Subject: Short air cylinder for our catalogue

Hello,

We sell fixture parts to small machine shops and school workshops from a catalogue. Customers keep asking for a compact pneumatic cylinder, single acting with spring return, to clamp or eject small work where an ordinary cylinder is too long. We expect to sell 4,000 a year and want to buy at under 45 US dollars each.

The stroke is 5/8 inch. At 5.5 bar it must still push with 236 N at the end of the stroke, and it must stand 13.8 bar. When the air goes off, or the power to the valve fails, the rod must go home unaided. Speed is about 200 mm/s, set by the customer's valve. The rod also carries up to 0.85 kg across its axis, at the tip.

At rest, with the rod's tip included, it may be 48 mm long and 60 mm across, air fittings not counted. Some customers put it on a moving arm, so please stay below 200 g.

It has to fit what our customers already have:
- four 6-32 socket head cap screws on a 42.93 mm circle, 45 degrees from the air connection, tightened to 1.4 N m. It must bolt down on either end, with the screw heads below the face;
- 1/8 NPT fittings, for the supply and also for the breathing side, so that a filter can be added there;
- a 5/16-24 UNF stud that screws into the rod and is tightened to 6 N m. The user must be able to hold the rod with an ordinary spanner.

The air is filtered but not oiled, and sometimes damp. Shops and stores run from -29 to 66 °C. We would like a million strokes without service.

Regards,
Purchasing, workshop catalogue

---

**What the push asks of the bore**

The end of the stroke is the worst place, because the return spring is then at its strongest. I allow 56 N for the spring and estimate 11 N of drag from greased seals. The air must therefore give 236 + 56 + 11 = 303 N, and at 0.55 MPa that takes 551 mm², a bore of 26.5 mm. A 1 inch bore has 507 mm² and leaves only 279 - 67 = 212 N. I take 1-1/16 inch, 26.97 mm: 571 mm² gives 314 N, and 247 N is left.

At 13.8 bar the gross force is 788 N, or 732 N after the spring. That sizes the structure.

**Fitting the stroke into 48 mm**

The plain layout puts the spring between the piston and a flat front head. Its length is a 2.6 mm rear stop, a 4.7 mm piston rim, 15.9 mm of stroke, 13.0 mm of compressed spring, 13.1 mm of rod guide and 3.3 mm of tip: 52.6 mm, which is too long.

So the spring goes round the guide. The front head has a ring-shaped recess 10.7 mm deep with a boss in its middle, and the boss carries the bushings. The body comes to 38.2 mm, and 41.5 mm with the tip.

**Two heads, a thin tube and four spacers**

A single aluminium body would add about 47 g in the gap between the heads and save about 22 g of tube and spacers. On an estimated 180 g that makes some 205 g, which puts the 200 g limit at risk. I use two 12.7 mm heads, 12.8 mm apart, with a thin tube between them. Steel heads are out too: the pair weighs about 91 g in aluminium and would weigh some 265 g in steel.

The port sets the heads' diameter. From the centre come 15.2 mm to the bottom of the tube seal's groove, a 0.6 mm wall and a 9.5 mm port hole: 25.3 mm, so 50.55 mm across. A square head with that depth at its flats would measure 71 mm over the corners.

Four 4-40 screws clamp the heads onto the spacers. At 0.79 N m each gives about 0.79 / (0.2 × 0.002845) = 1.4 kN. Pressure over the tube seat, 1.38 × 641 = 885 N, takes 221 N per screw. The tube has 0.3 mm of end play, so the clamping load passes through the spacers only. The spacers are drilled and parted from 5/16 inch 6061-T6 bar and anodised. They stand in seats 1 mm deep, which also line up the two heads.

**Heads from one blank**

Both heads are turned from 6061-T6 bar and clear anodised against damp. The price aim settles this. At 4,000 a year two casting dies would pay back slowly, and the seats, grooves, threads and bores would still need machining. Both heads therefore share the disc, mounting holes, spacer seats and port.

The rear head's floor is 1.8 mm thick at its thinnest. Taken as a plate with a simply supported edge, it sees 1.24 × 1.38 × 13.7² / 1.8² = 99 MPa, well below the alloy's yield of about 240 MPa. The piston rests on a 16 mm pad with a ring relief round it. Even if the pad seals, air acts on 571 - 201 = 370 mm², or 204 N at 5.5 bar, and the piston starts.

**Tube and piston**

The tube is parted from drawn 304 stainless, 1-1/8 × 0.035 inch, then ground outside and honed inside. It needs no coating against damp air. Hoop stress is 1.38 × 13.5 / 0.78 = 24 MPa.

The piston is turned from 6061-T6 and runs 0.15 mm clear of the tube on each side, so it does not fight the bushings. One O-ring seals it, squeezed by about a tenth to keep the drag low.

**Rod, and how it holds the piston**

The rod is 12.66 mm, of 304 stainless, turned and ground. Air pushes the piston against the rod's shoulder. A nut behind the piston would add length, and its thread would need its own seal. Instead the rod's tail is a ground press fit, and its cupped end is riveted into a countersink. That is why it is 304: free-cutting 303 splits when riveted.

The tip has 12 mm of 5/16-24 thread and two flats for a 7/16 inch spanner. The stud's preload is about 6 / (0.2 × 0.00794) = 3.8 kN, which puts 75 MPa on the 50 mm² tip face.

**Guiding the rod**

Two sintered bronze bushings, filled with oil, are pressed into one straight 17.3 mm bore. The 3.5 mm between them houses the rod seal, so no groove has to be cut for it. At full stroke the tip is 21.6 mm from the middle of the front bushing, and the bushing centres are 8.3 mm apart. The 0.85 kg then loads the front one with 8.3 × (21.6 + 8.3) / 8.3 = 30 N, or 0.6 MPa. Such bronze carries about 14 MPa.

**Getting home**

The spring is coiled from 1.7 mm music wire, 25.6 mm outside, with four active coils. It gives 31 N at home and 56 N at full stroke. Seal drag is estimated at 11 N running, and up to 34 N on breaking away after a dwell at full stroke. A much stronger spring would cost thrust, and only 11 N is spare. At full stroke the spring is 13.0 mm long and its solid length is 10.2 mm. Its stress there is about 760 MPa.

**Air and bought parts**

There are no cables. One hose runs from the customer's three-way valve to the rear port. The valve must be normally closed, so that it lets the air off when its power fails. The front port breathes. A 2.4 mm passage leads inward from each port. In the rear head the tube leaves about 2.7 mm² of it open, so 571 mm² × 200 mm/s gives an air speed of some 42 m/s, far from choking.

The O-rings, body screws and shipping plugs are bought. All the O-rings are nitrile, for the temperature range.

**Assembly and service**

The front bushing is pressed in from outside, and the head is turned over. The rod seal, rear bushing, tube seal, tube, spacers and spring follow from above. The rod and piston, already riveted, go in next and are held out by the flats while the rear head and its screws go on. Seals, bore and rod are greased on the way.

To open the cylinder, hold the rod out first, or the spring throws the rear head off. A laser is therefore to mark the anodised rear face, between the body screws: "SPRING INSIDE. HOLD ROD OUT BEFORE UNDOING SCREWS. SEE LEAFLET." Engraving would thin the 1.8 mm floor; the laser only colours the surface, so the mark has no shape in the model. A leaflet, still to be written and packed with each cylinder, must show how a long stud in the rod's tip, with a sleeve and a nut, holds the rod out and then lets the spring down slowly. Replacing the rod seal means pressing out a bushing.

**Check against the brief**

- Stroke: met, 15.875 mm between metal stops.
- 236 N at 5.5 bar: 247 N worked out; to be tested, since the seal drag is an estimate. The bushings' friction under the 0.85 kg, which loads them with 30 + 22 N, is still to be taken off.
- 13.8 bar: met by the sums for the tube, rear floor and screws. The front stop's 732 N puts about 56 MPa in the 2 mm floor round the boss.
- Unaided return: open, and to be tested, above all at -29 °C and after a long dwell. A clamp that dwells near home has little more than 31 N of spring, and breakaway may take 34 N, so the seals must drag less or the spring push harder.
- 200 mm/s: to be tested. There are no cushions, which serves the price, so the piston lands metal on metal. What that does to the stops and the riveted joint is to be worked out.
- 0.85 kg across the tip: met. With the rod home, the flats leave a full ring of only 1.7 mm in the front bushing, at 0.8 MPa.
- Size: met, 41.5 mm long of 48 mm, and 50.55 mm across of 60 mm.
- Mass: met on an estimate of 180 g, against 200 g. Heads, tube, spacers and rod make 142 g, the rest about 30 g, so the estimate has some 8 g in hand.
- Mounting screws: met on both ends. Their heads, 3.5 mm high in 3.7 mm counterbores, press the aluminium with about 145 MPa, against its 240 MPa.
- 1/8 NPT: provided in both heads; the taper is to be gauged on first pieces.
- Rod stud at 6 N m: open. The rod must be drawn out about 2.5 mm, so that a 5 mm jaw fits. Each flat then takes 6 / 0.0042 = 1.4 kN, which peaks at its edge at 2 × 1430 / (3.13 × 5) = 183 MPa, or about 200 MPa once the tip's chamfer narrows the flat, against a yield of 205 MPa. That is too close and stays open: the tip and its flats must be lengthened before release, and the 48 mm leaves 6.5 mm for it.
- Temperature: the nitrile suits it; cold running is to be tested.
- Damp air: stainless and aluminium suit it. The spring is bare steel, and rust would use up its fatigue margin, so it needs a coating, and then a test.
- A million strokes: to be tested, on unoiled air. The spring's fatigue margin is thin, an estimated 6% without peening, so peening must be specified.
- 45 dollars: not costed. The shared head blank, drawn tube, pressed bushings and plain O-rings serve it.

Two more trade-offs remain. Nothing stops the rod from turning. The evenly spaced screws also let the rear head go on a quarter turn out, which shows from outside.

design.py (build123d, millimetres) builds the pieces and their assembly, and ends with product, the parts list, where each made piece names the folder of its shop programs. Its other words: bodies: what moves as one, the first standing still; joins: how the copies of a body hold; joints: a tree, each at 0 in the pose drawn; loose: taken away before the rest moves; stops: copies that meet at the end of a range; springs: their two ends; order: each copy with the way it comes from, and how far; show: about six seconds of the product at work; stands: false if it is held, hung or bolted down; mounted: what a wall, door or bench holds; set: formed after fitting; part_of: the larger machine; yearly: how many are made in a year; spec: the ratings, loads, sizes and flows of such a product; drives: what moves each axis; tools: tool points with their payload; tolerances: datums, sizes and fits that matter, by piece.

FILE: design.py
"""Compact round air cylinder: single acting, spring return, 1-1/16 in bore, 5/8 in stroke, tapped rod."""

import math

from build123d import *


INCH = 25.4

# Body. The pieces on the centre line are built about Z, which points the way the rod goes out.
HEAD_D = 50.55
HEAD_T = INCH / 2
GAP = 12.8                      # between the heads; the spacers set it
BODY_L = 2 * HEAD_T + GAP
STROKE = 5 / 8 * INCH
RIM_CHAMFER = 0.3
LEAD_IN = 0.3                   # usual chamfer of bores, seats and ends that go together
LEAD_ANGLE = 20                 # of the longer chamfers, for seals and the piston's press fit

# Mounting holes for 6-32 UNC socket head cap screws to ASME B18.3, tightened to 1.4 N m. They pass through both heads,
# and each outer face has a counterbore, so that the cylinder bolts down on either end.
HOLES = 4
MOUNT_CIRCLE = 42.93            # 1.69 in
MOUNT_D = 3.9
MOUNT_BORE_D, MOUNT_BORE_DEPTH = 6, 3.7  # the screw's head seats on its floor
MOUNT_CHAMFER = 0.2
PORT_ANGLE = -90
MOUNT_ANGLE = PORT_ANGLE + 45

# Spacers and body screws: 4-40 UNC x 1-1/4 socket head cap screws to ASME B18.3, tightened to 0.79 N m.
TIE_CIRCLE = 40.2
TIE_ANGLE = PORT_ANGLE - 22.5
SPACER_D = 5 / 16 * INCH
SPACER_SEAT_D, SPACER_SEAT_DEPTH = 8.1, 1  # locate the spacers, which clock one head to the other
SPACER_L = GAP + 2 * SPACER_SEAT_DEPTH
SCREW_CLEAR_D = 3.3             # in the spacers and the rear head
SCREW_D, SCREW_PITCH, SCREW_L, SCREW_THREAD_L = 2.845, INCH / 40, 1.25 * INCH, 0.75 * INCH
SCREW_HEAD_D, SCREW_HEAD_H, SCREW_KEY = 4.65, 2.85, 3 / 32 * INCH
COUNTERBORE_D, COUNTERBORE_DEPTH = 5.2, 3.1

# Ports: 1/8-27 NPT to ASME B1.20.1, cut by a taper tap, with the gauge plane at the crown of the rim. A fitting is hand tight
# at 4.1 and wrench tight at 6.9. The thread is drawn plain, at its major diameter halfway to hand tight
PORT_Z = HEAD_T / 2
PORT_D, PORT_PITCH = 10.1, INCH / 27
PORT_THREAD_L = 7.9                                         # of full thread: one turn past wrench tight
PORT_MOUTH_D = 11
PORT_DRILL_D = 8.95
PORT_DRILL_DEPTH = 9.5                                      # its flat floor leaves room for the tap's lead
PASSAGE_D, PASSAGE_DEPTH = 2.4, 12.4                        # from the port on past the tube's end
REAR_PASSAGE_Z = 3.1                                        # low, to open behind the resting piston

# Tube, and its seat in either head.
BORE = 26.97
SEAT_D = 9 / 8 * INCH
TUBE_D = SEAT_D - 0.05          # ground, so that every tube enters its seats
TUBE_LEAD = 0.8                 # length of the chamfers at its ends; each is higher than the squeeze of the seal that it meets
TUBE_PLAY = 0.3                 # end play, so that the screws clamp the spacers only
TUBE_SEAL = (28, 1.2)           # bore and cord; slim, so that its groove clears the floor of the port
SEAL_GROOVE_D, SEAL_GROOVE_W, SEAL_LAND = 30.4, 1.6, 1.1
SEAL_Z = SEAL_LAND + SEAL_GROOVE_W / 2

# Rear head, from its outer face.
RELIEF_D, RELIEF_Z = 27.4, 1.8  # the ring that lets air behind the piston, inside the ledge that the tube stands on
PAD_Z, PAD_D = 2.6, 16          # the piston's home stop
REAR_SHOULDER_Z = 3.3

# Piston, from its rear face.
PISTON_D = BORE - 0.3           # it rides on its seal and the rod's bushings, clear of the tube
PISTON_SEAL = (21.89, 2.62)     # AS568-118, squeezed 10 %
PISTON_GROOVE_D, PISTON_GROOVE_W, PISTON_LAND = 22.3, 3.1, 0.8
PISTON_RIM = PISTON_GROOVE_W + 2 * PISTON_LAND
PISTON_T = INCH / 4
HUB_D, HUB_H = 21.8, PISTON_T - PISTON_RIM  # centres the spring and meets the forward stop
PISTON_BORE = 3 / 8 * INCH
PISTON_BORE_CHAMFER = 0.4
RIVET_SINK = 1                  # countersink of 90 degrees for the rod's riveted end

# Front head, from its inner face.
FRONT_Z = HEAD_T + GAP          # that face, from the rear of the body
BOSS_D = 20.3
BOSS_H = FRONT_Z - (PAD_Z + PISTON_T + STROKE)  # its end is the forward stop
FRONT_SHOULDER_Z = 6
RECESS_D, RECESS_Z = 26.8, 10.7  # the spring's seat; its wall keeps the coils off the tube's bore
GUIDE_D = 17.3                  # one straight bore for both bushings and the rod seal
TUBE_L = FRONT_Z + FRONT_SHOULDER_Z - REAR_SHOULDER_Z - TUBE_PLAY

# Bushings, of oil-filled bronze, and rod seal.
BUSH_BORE = INCH / 2 + 0.04     # as bored; pressing the bushing in closes it by 0.02 to 0.04
BUSH_D = GUIDE_D + 0.05         # press fit
BUSH_L = 4.8
BUSH_SUNK = 0.3                 # the rear one, below the forward stop, so that the piston never strikes it
REAR_BUSH_Z = FRONT_Z - BOSS_H + BUSH_SUNK
BUSH_CHAMFER, BUSH_LAND = 0.3, 0.15  # each chamfer ends in a land, so that the punches have no feather edge
VENTS, VENT_D, VENT_DEPTH = 3, 1.6, 0.6  # along the front bushing: no air is trapped before the seal
VENT_CIRCLE = BUSH_D + VENT_D - 2 * VENT_DEPTH
ROD_SEAL = (12.37, 2.62)        # AS568-112, squeezed 10 %

# Rod, from the shoulder that the piston bears on.
ROD_D = INCH / 2 - 0.04
ROD_OUT = 3.3                   # past the front face, at rest
ROD_L = BODY_L + ROD_OUT - PAD_Z - PISTON_T
ROD_LEAD = 1.2                  # length of the chamfer at its tip
FLATS, FLAT_L = 11, 5.5         # for a 7/16 in spanner, with the rod drawn out; at home they end short of the rod seal
FLAT_RAMP, FLAT_RAMP_ANGLE = 0.6, 30  # breaks the step behind each flat, which passes through the rod seal
TAIL_D = PISTON_BORE + 0.035    # ground press fit, which also seals
TAIL_L = PISTON_T - 0.2         # as riveted: it stays off the home stop
TAIL_LEAD = 0.6
UNDERCUT_D, UNDERCUT_W = 9.2, 0.6  # the wheel's run-out at the shoulder
CUP_D, CUP_DEPTH = 7.5, 1.5     # drilled in the tail's end; its rim is riveted over
RIVET_STOCK = 0.3               # what that rim loses in length as it spreads
RIVET_FLARE = RIVET_SINK - (PISTON_T - TAIL_L)
BLANK_TAIL_L = TAIL_L + RIVET_STOCK

# Rod end: female 5/16-24 UNF-2B to ASME B1.1. The work seats on the tip, and its stud is tightened to 6 N m against the flats.
ROD_THREAD_D, ROD_THREAD_PITCH, ROD_THREAD_L = 5 / 16 * INCH, INCH / 24, 12
ROD_MOUTH_D = 8.5                                           # countersink of 90 degrees
ROD_DRILL_D, ROD_DRILL_DEPTH, ROD_DRILL_ANGLE = 6.9, 16, 140  # blind, with room for the tap's lead and chips

# Return spring: music wire, ends closed and ground; 1.56 N/mm, 31 N at rest and 56 N at full stroke, where it bears 760 MPa.
# The greased seals drag 11 N, and up to 34 N as they break away after a dwell at full stroke.
SPRING_WIRE, SPRING_D, SPRING_COILS, SPRING_FREE = 1.7, 25.6, 4, 49
SPRING_Z = PAD_Z + PISTON_RIM
SPRING_L = FRONT_Z + RECESS_Z - SPRING_Z

# Shipping plugs, pulled before use. They bite on the thread's crests; like the thread, they are drawn at its major diameter
PLUG_FLANGE_D, PLUG_WALL = 13.5, 0.6
PLUG_L, PLUG_GRIP_L, PLUG_TIP_D = 5.5, 3, 8.6
PLUG_PULL = 15                  # clear of the port

# Ratings, in bar and newtons.
WORKING_BAR, MOST_BAR = 5.5, 13.8
SPRING_MOST = 56
LEAST_THRUST = 236              # required at the working pressure and full stroke; spring and seals leave 247
AIR_BORE = 1.5                  # that each passage must leave open
PISTON_AREA = math.pi * BORE**2 / 4

UP = (Align.CENTER, Align.CENTER, Align.MIN)
DOWN = (Align.CENTER, Align.CENTER, Align.MAX)
LEAD_SLOPE = math.tan(math.radians(LEAD_ANGLE))


def circles(part, d, z):
    """The circular edges of diameter d at height z."""
    return [e for e in part.edges().filter_by(GeomType.CIRCLE)
            if abs(2 * e.radius - d) < 1e-3 and abs(e.arc_center.Z - z) < 1e-3 and abs(e.normal().Z) > 0.99]


def port_plane(z):
    """On the rim of a head at height z, looking into the port."""
    out = Vector(1, 0, 0).rotate(Axis.Z, PORT_ANGLE)
    return Plane(origin=out * HEAD_D / 2 + Vector(0, 0, z), x_dir=(0, 0, 1), z_dir=-out)


def port_section():
    """Half the section of a port, x across and y inward: countersink, thread and tap drill."""
    with BuildSketch() as section:
        Polygon((0, 0), (PORT_MOUTH_D / 2, 0), (PORT_D / 2, (PORT_MOUTH_D - PORT_D) / 2), (PORT_D / 2, PORT_THREAD_L),
                (PORT_DRILL_D / 2, PORT_THREAD_L), (PORT_DRILL_D / 2, PORT_DRILL_DEPTH), (0, PORT_DRILL_DEPTH), align=None)
    return section.sketch


def head_blank(outer_z):
    """What both heads share: the disc, its mounting holes, the spacers' seats and its port. Its outer face is at outer_z."""
    port, inner_z = port_plane(PORT_Z), HEAD_T - outer_z
    from_outer, from_inner = (DOWN, UP) if outer_z else (UP, DOWN)
    with BuildPart() as head:
        Cylinder(HEAD_D / 2, HEAD_T, align=UP)
        chamfer(head.edges().filter_by(GeomType.CIRCLE), RIM_CHAMFER)
        with Locations((0, 0, outer_z)), PolarLocations(MOUNT_CIRCLE / 2, HOLES, MOUNT_ANGLE):
            Cylinder(MOUNT_BORE_D / 2, MOUNT_BORE_DEPTH, align=from_outer, mode=Mode.SUBTRACT)
            Hole(MOUNT_D / 2)
        chamfer(circles(head, MOUNT_BORE_D, outer_z) + circles(head, MOUNT_D, inner_z), MOUNT_CHAMFER)
        with Locations((0, 0, inner_z)), PolarLocations(TIE_CIRCLE / 2, HOLES, TIE_ANGLE):
            Cylinder(SPACER_SEAT_D / 2, SPACER_SEAT_DEPTH, align=from_inner, mode=Mode.SUBTRACT)
        section = Plane(port.origin, x_dir=port.x_dir, z_dir=-port.y_dir) * port_section()
        revolve(section, Axis(port.origin, port.z_dir), mode=Mode.SUBTRACT)
    return head.part


def make_rear_head():
    """Outer face on z = 0; the pocket opens upward."""
    with BuildPart() as head:
        add(head_blank(0))
        # Tube seat, and the groove of its seal
        with Locations((0, 0, REAR_SHOULDER_Z)):
            Cylinder(SEAT_D / 2, HEAD_T, align=UP, mode=Mode.SUBTRACT)
        chamfer(circles(head, SEAT_D, HEAD_T), LEAD_IN)
        with Locations((0, 0, HEAD_T - SEAL_LAND)):
            Cylinder(SEAL_GROOVE_D / 2, SEAL_GROOVE_W, align=DOWN, mode=Mode.SUBTRACT)
        # Air relief, and the stop pad in its middle
        with Locations((0, 0, RELIEF_Z)):
            Cylinder(RELIEF_D / 2, HEAD_T, align=UP, mode=Mode.SUBTRACT)
            Cylinder(PAD_D / 2, PAD_Z - RELIEF_Z, align=UP)
        with Locations(port_plane(REAR_PASSAGE_Z)):
            Cylinder(PASSAGE_D / 2, PASSAGE_DEPTH, align=UP, mode=Mode.SUBTRACT)
        # Body screws, sunk in the outer face
        with PolarLocations(TIE_CIRCLE / 2, HOLES, TIE_ANGLE):
            Cylinder(COUNTERBORE_D / 2, COUNTERBORE_DEPTH, align=UP, mode=Mode.SUBTRACT)
            Hole(SCREW_CLEAR_D / 2)
        chamfer(circles(head, COUNTERBORE_D, 0) + circles(head, SCREW_CLEAR_D, HEAD_T - SPACER_SEAT_DEPTH), LEAD_IN)
    return head.part


def make_front_head():
    """Inner face on z = 0; the boss points down into the tube."""
    with BuildPart() as head:
        add(head_blank(HEAD_T))
        # Tube seat, and the groove of its seal
        Cylinder(SEAT_D / 2, FRONT_SHOULDER_Z, align=UP, mode=Mode.SUBTRACT)
        chamfer(circles(head, SEAT_D, 0), LEAD_IN)
        with Locations((0, 0, SEAL_LAND)):
            Cylinder(SEAL_GROOVE_D / 2, SEAL_GROOVE_W, align=UP, mode=Mode.SUBTRACT)
        # Spring recess, and the boss that carries the bushings
        with Locations((0, 0, RECESS_Z)):
            Cylinder(RECESS_D / 2, RECESS_Z, align=DOWN, mode=Mode.SUBTRACT)
            Cylinder(BOSS_D / 2, RECESS_Z + BOSS_H, align=DOWN)
        Hole(GUIDE_D / 2)
        chamfer(circles(head, GUIDE_D, HEAD_T) + circles(head, GUIDE_D, -BOSS_H) + circles(head, BOSS_D, -BOSS_H), LEAD_IN)
        with Locations(port_plane(PORT_Z)):
            Cylinder(PASSAGE_D / 2, PASSAGE_DEPTH, align=UP, mode=Mode.SUBTRACT)
        # Tapped through for the body screws
        with PolarLocations(TIE_CIRCLE / 2, HOLES, TIE_ANGLE):
            Hole(SCREW_D / 2)
        chamfer(circles(head, SCREW_D, SPACER_SEAT_DEPTH) + circles(head, SCREW_D, HEAD_T), LEAD_IN)
    return head.part


def make_tube():
    """Both ends lead in: outside for the tube seals, inside for the piston seal."""
    inner, outer, lead = BORE / 2, TUBE_D / 2, TUBE_LEAD * LEAD_SLOPE
    with BuildPart() as tube:
        with BuildSketch(Plane.XZ):
            Polygon((inner + lead, 0), (outer - lead, 0), (outer, TUBE_LEAD), (outer, TUBE_L - TUBE_LEAD), (outer - lead, TUBE_L),
                    (inner + lead, TUBE_L), (inner, TUBE_L - TUBE_LEAD), (inner, TUBE_LEAD), align=None)
        revolve(axis=Axis.Z)
    return tube.part


def make_spacer():
    with BuildPart() as spacer:
        Cylinder(SPACER_D / 2, SPACER_L, align=UP)
        Hole(SCREW_CLEAR_D / 2)
        chamfer(spacer.edges().filter_by(GeomType.CIRCLE), LEAD_IN)
    return spacer.part


def make_piston():
    """The rear face is on z = 0."""
    with BuildPart() as piston:
        Cylinder(PISTON_D / 2, PISTON_RIM, align=UP)
        chamfer(piston.edges().filter_by(GeomType.CIRCLE), LEAD_IN)
        with BuildSketch(Plane.XY.offset(PISTON_LAND)):
            Circle(PISTON_D / 2)
            Circle(PISTON_GROOVE_D / 2, mode=Mode.SUBTRACT)
        extrude(amount=PISTON_GROOVE_W, mode=Mode.SUBTRACT)
        with Locations((0, 0, PISTON_RIM)):
            Cylinder(HUB_D / 2, HUB_H, align=UP)
        chamfer(circles(piston, HUB_D, PISTON_T), LEAD_IN)
        Hole(PISTON_BORE / 2)
        chamfer(circles(piston, PISTON_BORE, PISTON_T), PISTON_BORE_CHAMFER)
        chamfer(circles(piston, PISTON_BORE, 0), RIVET_SINK)
    return piston.part


def make_rod_blank():
    """The rod before it is riveted. The shoulder is on z = 0, the piston's seat below it."""
    step_z, ramp = ROD_L - FLAT_L, FLAT_RAMP * math.tan(math.radians(FLAT_RAMP_ANGLE))
    drill_point = ROD_DRILL_D / 2 / math.tan(math.radians(ROD_DRILL_ANGLE / 2))
    with BuildPart() as rod:
        Cylinder(ROD_D / 2, ROD_L, align=UP)
        chamfer(circles(rod, ROD_D, ROD_L), ROD_LEAD * LEAD_SLOPE, ROD_LEAD, reference=rod.faces().sort_by(Axis.Z)[-1])
        Cylinder(TAIL_D / 2, BLANK_TAIL_L, align=DOWN)
        chamfer(circles(rod, TAIL_D, -BLANK_TAIL_L), TAIL_LEAD * LEAD_SLOPE, TAIL_LEAD, reference=rod.faces().sort_by(Axis.Z)[0])
        with Locations((0, 0, -BLANK_TAIL_L)):
            Cylinder(CUP_D / 2, CUP_DEPTH, align=UP, mode=Mode.SUBTRACT)
        with BuildSketch():
            Circle(ROD_D / 2)
            Circle(UNDERCUT_D / 2, mode=Mode.SUBTRACT)
        extrude(amount=-UNDERCUT_W, mode=Mode.SUBTRACT)
        # Spanner flats, each with its ramp
        with BuildSketch(Plane.YZ):
            Polygon((FLATS / 2, ROD_L), (FLATS / 2, step_z), (ROD_D / 2 - ramp, step_z), (ROD_D / 2 + ramp, step_z - 2 * FLAT_RAMP),
                    (ROD_D / 2 + ramp, ROD_L), align=None)
            mirror(about=Plane.YZ)
        extrude(amount=ROD_D, both=True, mode=Mode.SUBTRACT)
        # Tapped hole for the work: countersink, thread and tap drill
        with Locations((0, 0, ROD_L)):
            CounterSinkHole(ROD_THREAD_D / 2, ROD_MOUTH_D / 2, ROD_THREAD_L, counter_sink_angle=90)
            Hole(ROD_DRILL_D / 2, ROD_DRILL_DEPTH)
        with Locations((0, 0, ROD_L - ROD_DRILL_DEPTH)):
            Cone(0, ROD_DRILL_D / 2, drill_point, align=DOWN, mode=Mode.SUBTRACT)
    return rod.part


def make_rod():
    """The rim of the cup is spread until it fills the piston's countersink."""
    root_z = RIVET_FLARE - TAIL_L
    with BuildPart() as rod:
        add(make_rod_blank())
        split(bisect_by=Plane.XY.offset(root_z), keep=Keep.TOP)
        with BuildSketch(Plane.XZ):
            Polygon((CUP_D / 2, root_z), ((CUP_D + RIVET_FLARE) / 2, -TAIL_L), (TAIL_D / 2 + RIVET_FLARE, -TAIL_L), (TAIL_D / 2, root_z), align=None)
        revolve(axis=Axis.Z)
    return rod.part


def make_rear_bushing():
    with BuildPart() as bushing:
        Cylinder(BUSH_D / 2 - BUSH_LAND, BUSH_L, align=UP)
        Hole(BUSH_BORE / 2 + BUSH_LAND)
        chamfer(bushing.edges().filter_by(GeomType.CIRCLE), BUSH_CHAMFER)
        with BuildSketch(Plane.XY.offset(BUSH_CHAMFER)):
            Circle(BUSH_D / 2)
            Circle(BUSH_BORE / 2, mode=Mode.SUBTRACT)
        extrude(amount=BUSH_L - 2 * BUSH_CHAMFER)
    return bushing.part


def make_front_bushing():
    with BuildPart() as bushing:
        add(make_rear_bushing())
        with PolarLocations(VENT_CIRCLE / 2, VENTS):
            Hole(VENT_D / 2)
    return bushing.part


def make_return_spring():
    """The room that the coil takes with the rod at home."""
    with BuildPart() as spring:
        Cylinder(SPRING_D / 2, SPRING_L, align=UP)
        Hole(SPRING_D / 2 - SPRING_WIRE)
    return spring.part


def o_ring(bore, cord):
    """At its free size; its gland squeezes it."""
    with BuildPart() as ring:
        Torus((bore + cord) / 2, cord / 2)
    return ring.part


def make_tube_seal():
    return o_ring(*TUBE_SEAL)


def make_rod_seal():
    return o_ring(*ROD_SEAL)


def make_piston_seal():
    return o_ring(*PISTON_SEAL)


def make_body_screw():
    """The head bears on z = 0."""
    with BuildPart() as screw:
        Cylinder(SCREW_HEAD_D / 2, SCREW_HEAD_H, align=UP)
        Cylinder(SCREW_D / 2, SCREW_L, align=DOWN)
        chamfer(circles(screw, SCREW_HEAD_D, SCREW_HEAD_H) + circles(screw, SCREW_D, -SCREW_L), LEAD_IN)
        with BuildSketch(Plane.XY.offset(SCREW_HEAD_H)):
            RegularPolygon(SCREW_KEY / 2, 6, major_radius=False)
        extrude(amount=-SCREW_HEAD_H / 2, mode=Mode.SUBTRACT)
    return screw.part


def make_shipping_plug():
    """A flanged cup that is pushed into the thread; the flange bears on z = 0."""
    grip, tip, wall = PORT_D / 2, PLUG_TIP_D / 2, PLUG_WALL
    with BuildPart() as plug:
        with BuildSketch(Plane.XZ):
            Polygon((0, PLUG_L), (tip, PLUG_L), (grip, PLUG_GRIP_L), (grip, 0), (PLUG_FLANGE_D / 2, 0), (PLUG_FLANGE_D / 2, -wall),
                    (grip - wall, -wall), (grip - wall, PLUG_GRIP_L), (tip - wall, PLUG_L - wall), (0, PLUG_L - wall), align=None)
        revolve(axis=Axis.Z)
        fillet(circles(plug, PLUG_FLANGE_D, -wall) + circles(plug, 2 * (grip - wall), -wall), wall / 2)
    return plug.part


BODY = Location((BODY_L / 2, 0, HEAD_D / 2), (0, -90, 0))
OUT, BACK, PORT_OUT = [-1, 0, 0], [1, 0, 0], [0, -1, 0]
TIES = PolarLocations(TIE_CIRCLE / 2, HOLES, TIE_ANGLE).locations


def at(z):
    """On the centre line, z from the rear face."""
    return BODY * Pos(0, 0, z)


def point(z, toward_ports=0.0):
    """A point z from the rear face, and so far from the centre line toward the ports."""
    return [BODY_L / 2 - z, -toward_ports, HEAD_D / 2]


if __name__ == "__main__":
    spacer, screw, plug, tube_seal = make_spacer(), make_body_screw(), make_shipping_plug(), make_tube_seal()
    assembly = Compound(children=[
        at(0) * make_rear_head(),  # Rear head-1
        at(FRONT_Z) * make_front_head(),  # Front head-1
        at(REAR_SHOULDER_Z) * make_tube(),  # Tube-1
        *[at(z) * tube_seal for z in (HEAD_T - SEAL_Z, FRONT_Z + SEAL_Z)],  # Tube seal
        *[at(HEAD_T - SPACER_SEAT_DEPTH) * tie * spacer for tie in TIES],  # Spacer
        *[at(COUNTERBORE_DEPTH) * tie * Rot(180, 0, 0) * screw for tie in TIES],  # Body screw
        at(BODY_L - BUSH_L) * make_front_bushing(),  # Front bushing-1
        at((BODY_L + REAR_BUSH_Z) / 2) * make_rod_seal(),  # Rod seal-1
        at(REAR_BUSH_Z) * make_rear_bushing(),  # Rear bushing-1
        at(PAD_Z) * make_piston(),  # Piston-1
        at(PAD_Z + PISTON_RIM / 2) * make_piston_seal(),  # Piston seal-1
        at(PAD_Z + PISTON_T) * make_rod(),  # Rod-1
        at(SPRING_Z) * make_return_spring(),  # Return spring-1
        *[at(z) * port_plane(PORT_Z).location * plug for z in (0, FRONT_Z)],  # Shipping plug
    ])

ALUMINIUM = {"material": "aluminium 6061-T6", "finish": "aluminium"}  # heads and spacers clear anodised, the piston bare
NITRILE = {"material": "rubber NBR", "finish": "black rubber"}
PORT_THREAD = {"male": False, "d": PORT_D, "pitch": PORT_PITCH, "from": [0, -HEAD_D / 2, PORT_Z], "to": [0, PORT_THREAD_L - HEAD_D / 2, PORT_Z]}
ROD_THREAD = {"male": False, "d": ROD_THREAD_D, "pitch": ROD_THREAD_PITCH, "from": [0, 0, ROD_L], "to": [0, 0, ROD_L - ROD_THREAD_L]}
PLUGS_OUT = {"rear plug": PLUG_PULL, "front plug": PLUG_PULL}
PORT_FLOOR = HEAD_D / 2 - PORT_THREAD_L
PORT_FLOOR_PLACE = {"at": [PORT_DRILL_D / 3, PORT_DRILL_DEPTH - HEAD_D / 2, PORT_Z], "place": 0.1}
SEAT_FLOORS = [(tie.position.X + SPACER_SEAT_D / 3, tie.position.Y) for tie in TIES]
BUSH_TOLERANCES = {"general": "ISO 2768-fH", "datums": [[-BUSH_D / 2, 0, BUSH_L / 2], [(BUSH_D + BUSH_BORE) / 4, 0, 0]],
                   "features": [{"at": [-BUSH_D / 2, 0, BUSH_L / 2], "size": "h6"},
                                {"at": [BUSH_BORE / 2, 0, BUSH_L / 2], "size": "H7", "position": 0.02, "ra": 0.8}]}
WORKING_THRUST, MOST_THRUST = (round(bar / 10 * PISTON_AREA - SPRING_MOST) for bar in (WORKING_BAR, MOST_BAR))

# No electrics: one air line from a three-way valve goes to the rear port, and the front port breathes.
product = {
    "name": "Compact pneumatic cylinder, single acting, spring return",
    "yearly": 4000,
    "pieces": {
        "Rear head": {"folder": "rear_head", **ALUMINIUM, "threads": [PORT_THREAD]},
        "Front head": {"folder": "front_head", **ALUMINIUM, "threads": [PORT_THREAD]},
        "Tube": {"folder": "tube", "material": "stainless steel 304", "finish": "stainless steel"},
        "Spacer": {"folder": "spacer", **ALUMINIUM},
        "Piston": {"folder": "piston", **ALUMINIUM},
        # The rod is of 304, since 303 splits when it is riveted
        "Rod": {"folder": "rod", "material": "stainless steel 304", "finish": "stainless steel", "set": True, "threads": [ROD_THREAD]},
        # The bushings are oil-filled bearings to SAE 841: their pores take 18 % of ISO VG 68 oil, under vacuum, after boring
        "Front bushing": {"folder": "front_bushing", "material": "sintered bronze", "finish": "bronze"},
        "Rear bushing": {"folder": "rear_bushing", "material": "sintered bronze", "finish": "bronze"},
        "Return spring": {"folder": "return_spring", "material": "spring steel", "finish": "steel"},  # music wire, ASTM A228
        "Tube seal": {"bought": "ORING {}x{}".format(*TUBE_SEAL), **NITRILE},
        "Rod seal": {"bought": "ORING {}x{}".format(*ROD_SEAL), **NITRILE},
        "Piston seal": {"bought": "ORING {}x{}".format(*PISTON_SEAL), **NITRILE},
        "Body screw": {"bought": "socket head cap screw 4-40 UNC x 1-1/4, ASME B18.3, alloy steel, zinc plated", "material": "alloy steel 42CrMo4",
                       "finish": "zinc steel", "grams": 1.8,
                       "threads": [{"male": True, "d": SCREW_D, "pitch": SCREW_PITCH, "from": [0, 0, SCREW_THREAD_L - SCREW_L], "to": [0, 0, -SCREW_L]}]},
        "Shipping plug": {"bought": "flanged push-in shipping plug for 1/8 NPT", "material": "LDPE", "finish": "#b01c24 plastic", "grams": 0.2},
    },
    "bodies": {
        "body": ["Rear head-1"],
        "rod": ["Rod-1", "Piston-1", "Piston seal-1"],
        "rear plug": ["Shipping plug-1"],
        "front plug": ["Shipping plug-2"],
    },
    "joins": [
        ["Front bushing-1", "Front head-1", "press"],
        ["Rear bushing-1", "Front head-1", "press"],
        ["Piston-1", "Rod-1", "press"],
        ["Piston-1", "Rod-1", "stake"],  # the rod's end is riveted over into the piston's countersink
    ],
    "joints": [
        # Air drives the stroke. Nothing keys the rod, so it can also be turned by hand.
        {"name": "stroke", "type": "turn-slide", "on": "body", "moves": "rod", "at": point(BODY_L), "axis": OUT, "range": [0, STROKE]},
        {"name": "rear plug", "type": "slide", "on": "body", "moves": "rear plug", "at": point(PORT_Z, HEAD_D / 2), "axis": PORT_OUT,
         "range": [0, PLUG_PULL], "loose": True},
        {"name": "front plug", "type": "slide", "on": "body", "moves": "front plug", "at": point(FRONT_Z + PORT_Z, HEAD_D / 2), "axis": PORT_OUT,
         "range": [0, PLUG_PULL], "loose": True},
    ],
    "stops": [
        {"joint": "stroke.slide", "at": 0, "between": ["Piston-1", "Rear head-1"]},
        {"joint": "stroke.slide", "at": STROKE, "between": ["Piston-1", "Front head-1"]},
    ],
    "springs": [{"copy": "Return spring-1", "from": ["rod", point(SPRING_Z)], "to": ["body", point(SPRING_Z + SPRING_L)]}],
    # Thrust at full stroke after the spring, before some 11 N of seal friction. Air only pushes; the speed is an estimate, and the valve sets it.
    "drives": [{"joint": "stroke.slide", "by": ["Tube-1", "Piston-1"], "rated": WORKING_THRUST, "peak": MOST_THRUST, "speed": 200}],
    "tools": [{"on": "Rod-1", "at": point(BODY_L + ROD_OUT), "payload_kg": 0.85}],
    # Every seal, the tube's bore and the rod are coated with lithium grease, NLGI 1, as they go in; the piston's groove and
    # the room between the bushings are packed with it. The cylinder then runs on dry air.
    "order": [
        # The press ram stops on the head: it leaves the front bushing flush, and its step sinks the rear one.
        {"put": ["Front head-1"]},
        {"put": ["Front bushing-1"], "from": OUT, "travel": 10},
        # From here on the front head lies on its outer face, over a hole for the rod, and all comes from above.
        {"put": ["Rod seal-1"], "from": BACK, "travel": 15},
        {"put": ["Rear bushing-1"], "from": BACK, "travel": 10},
        {"put": ["Tube seal-2"], "from": BACK, "travel": 10},
        {"put": ["Tube-1"], "from": BACK, "travel": 15},
        {"put": [f"Spacer-{k + 1}" for k in range(HOLES)], "from": BACK, "travel": 30},
        {"put": ["Return spring-1"], "from": BACK, "travel": 40},
        {"group": "piston and rod", "steps": [
            {"put": ["Rod-1"]},
            {"put": ["Piston-1"], "from": BACK, "travel": 12},
            {"put": ["Piston seal-1"], "from": BACK, "travel": 10}]},
        # The tube guides the spring as the piston goes in. The second gripper then holds the rod out by its flats until the screws are in.
        {"put": ["@piston and rod"], "from": BACK, "travel": 60},
        {"group": "rear end", "steps": [
            {"put": ["Rear head-1"]},
            {"put": ["Tube seal-1"], "from": OUT, "travel": 10}]},
        {"put": ["@rear end"], "from": BACK, "travel": 15},
        {"put": [f"Body screw-{k + 1}" for k in range(HOLES)], "from": BACK, "travel": 40},
        {"put": ["Shipping plug-1", "Shipping plug-2"], "from": PORT_OUT, "travel": 10},
    ],
    "show": [
        {"move": PLUGS_OUT, "seconds": 1},
        {"move": {"stroke.slide": STROKE}, "seconds": 1},
        {"move": {"stroke.slide": 0}, "seconds": 1.2},
        {"move": {"stroke.slide": STROKE}, "seconds": 1},
        {"move": {"stroke.slide": 0}, "seconds": 1.2},
    ],
    "stands": False,
    "mounted": ["Rear head-1"],
    "part_of": "clamping fixture",  # or any machine that has the valve and the mounting bolts
    "tolerances": {
        "Front head": {"general": "ISO 2768-mK", "datums": [[HEAD_D / 2 - 2, 0, 0], [GUIDE_D / 2, 0, HEAD_T / 2]],
                       "features": [{"at": [GUIDE_D / 2, 0, HEAD_T / 2], "size": "H7", "ra": 0.8},
                                    {"at": [SEAT_D / 2, 0, FRONT_SHOULDER_Z - 1], "size": "H8", "position": 0.03},
                                    {"at": [SEAL_GROOVE_D / 2, 0, SEAL_Z], "size": "H9"},
                                    {"at": [(SEAT_D + RECESS_D) / 4, 0, FRONT_SHOULDER_Z], "place": 0.05},
                                    *({"at": [x, y, SPACER_SEAT_DEPTH], "place": 0.05} for x, y in SEAT_FLOORS), PORT_FLOOR_PLACE]},
        "Rear head": {"general": "ISO 2768-mK", "datums": [[HEAD_D / 2 - 2, 0, HEAD_T], [SEAT_D / 2, 0, PORT_Z]],
                      "features": [{"at": [SEAT_D / 2, 0, PORT_Z], "size": "H8"},
                                   {"at": [SEAL_GROOVE_D / 2, 0, HEAD_T - SEAL_Z], "size": "H9"},
                                   {"at": [(SEAT_D + RELIEF_D) / 4, 0, REAR_SHOULDER_Z], "place": 0.05},
                                   *({"at": [x, y, HEAD_T - SPACER_SEAT_DEPTH], "place": 0.05} for x, y in SEAT_FLOORS), PORT_FLOOR_PLACE]},
        "Tube": {"general": "ISO 2768-mK",
                 "features": [{"at": [BORE / 2, 0, TUBE_L / 2], "size": "H8", "ra": 0.3}, {"at": [TUBE_D / 2, 0, TUBE_L / 2], "size": "h7"},
                              {"at": [(BORE + TUBE_D) / 4, 0, TUBE_L], "place": 0.05}]},
        "Rod": {"general": "ISO 2768-mK", "datums": [[ROD_D / 2, 0, ROD_L / 2], [(ROD_MOUTH_D + FLATS) / 4, 0, ROD_L]],
                "features": [{"at": [ROD_D / 2, 0, ROD_L / 2], "size": "h6", "ra": 0.4},
                             {"at": [TAIL_D / 2, 0, -TAIL_L / 3], "size": "h5", "position": 0.02}]},
        "Piston": {"general": "ISO 2768-mK", "datums": [[(HUB_D + ROD_D) / 4, 0, PISTON_T], [PISTON_BORE / 2, 0, PISTON_T / 2]],
                   "features": [{"at": [PISTON_BORE / 2, 0, PISTON_T / 2], "size": "H7"},
                                {"at": [PISTON_D / 2, 0, (LEAD_IN + PISTON_LAND) / 2], "size": "h9", "position": 0.03},
                                {"at": [PISTON_D / 2, 0, PISTON_RIM - (LEAD_IN + PISTON_LAND) / 2], "size": "h9", "position": 0.03},
                                {"at": [PISTON_GROOVE_D / 2, 0, PISTON_RIM / 2], "size": "h8", "position": 0.03, "ra": 0.8}]},
        "Front bushing": BUSH_TOLERANCES,
        "Rear bushing": BUSH_TOLERANCES,
        "Spacer": {"general": "ISO 2768-mK", "features": [{"at": [SPACER_D / 2, 0, SPACER_L / 2], "size": "h11"},
                                                          {"at": [(SPACER_D + SCREW_CLEAR_D) / 4, 0, SPACER_L], "place": 0.025}]},
    },
    "spec": {
        "size": [BODY_L + ROD_OUT, None, HEAD_D],
        "grams": 180,
        "celsius": [-29, 66],
        "mates": [["Rear head-1", "1/8 NPT"], ["Front head-1", "1/8 NPT"], ["Rear head-1", f"PCD {MOUNT_CIRCLE}"], ["Front head-1", f"PCD {MOUNT_CIRCLE}"],
                  ["Rod-1", "5/16-24 UNF"]],
        "flows": [
            {"of": "air", "bar": MOST_BAR, "in": point(PORT_Z, PORT_FLOOR), "out": point((RELIEF_Z + PAD_Z) / 2, -(PAD_D + RELIEF_D) / 4),
             "open": PLUGS_OUT, "bore": AIR_BORE},
            {"of": "air", "bar": 0, "in": point(FRONT_Z - GAP / 2, BOSS_D / 2), "out": point(FRONT_Z + PORT_Z, PORT_FLOOR), "open": PLUGS_OUT, "bore": AIR_BORE}],
        "work": [{"drive": "stroke.slide", "by": "fluid", "out": "stroke.slide", "travel": STROKE, "newtons": LEAST_THRUST, "rated": round(WORKING_BAR / 10 * PISTON_AREA)}],
        "loads": [{"in": "Tube-1", "bar": MOST_BAR}, {"in": "Rear head-1", "bar": MOST_BAR},
                  {"on": "Rod-1", "newtons": MOST_THRUST, "way": BACK, "at": point(BODY_L + ROD_OUT)}],
    },
}
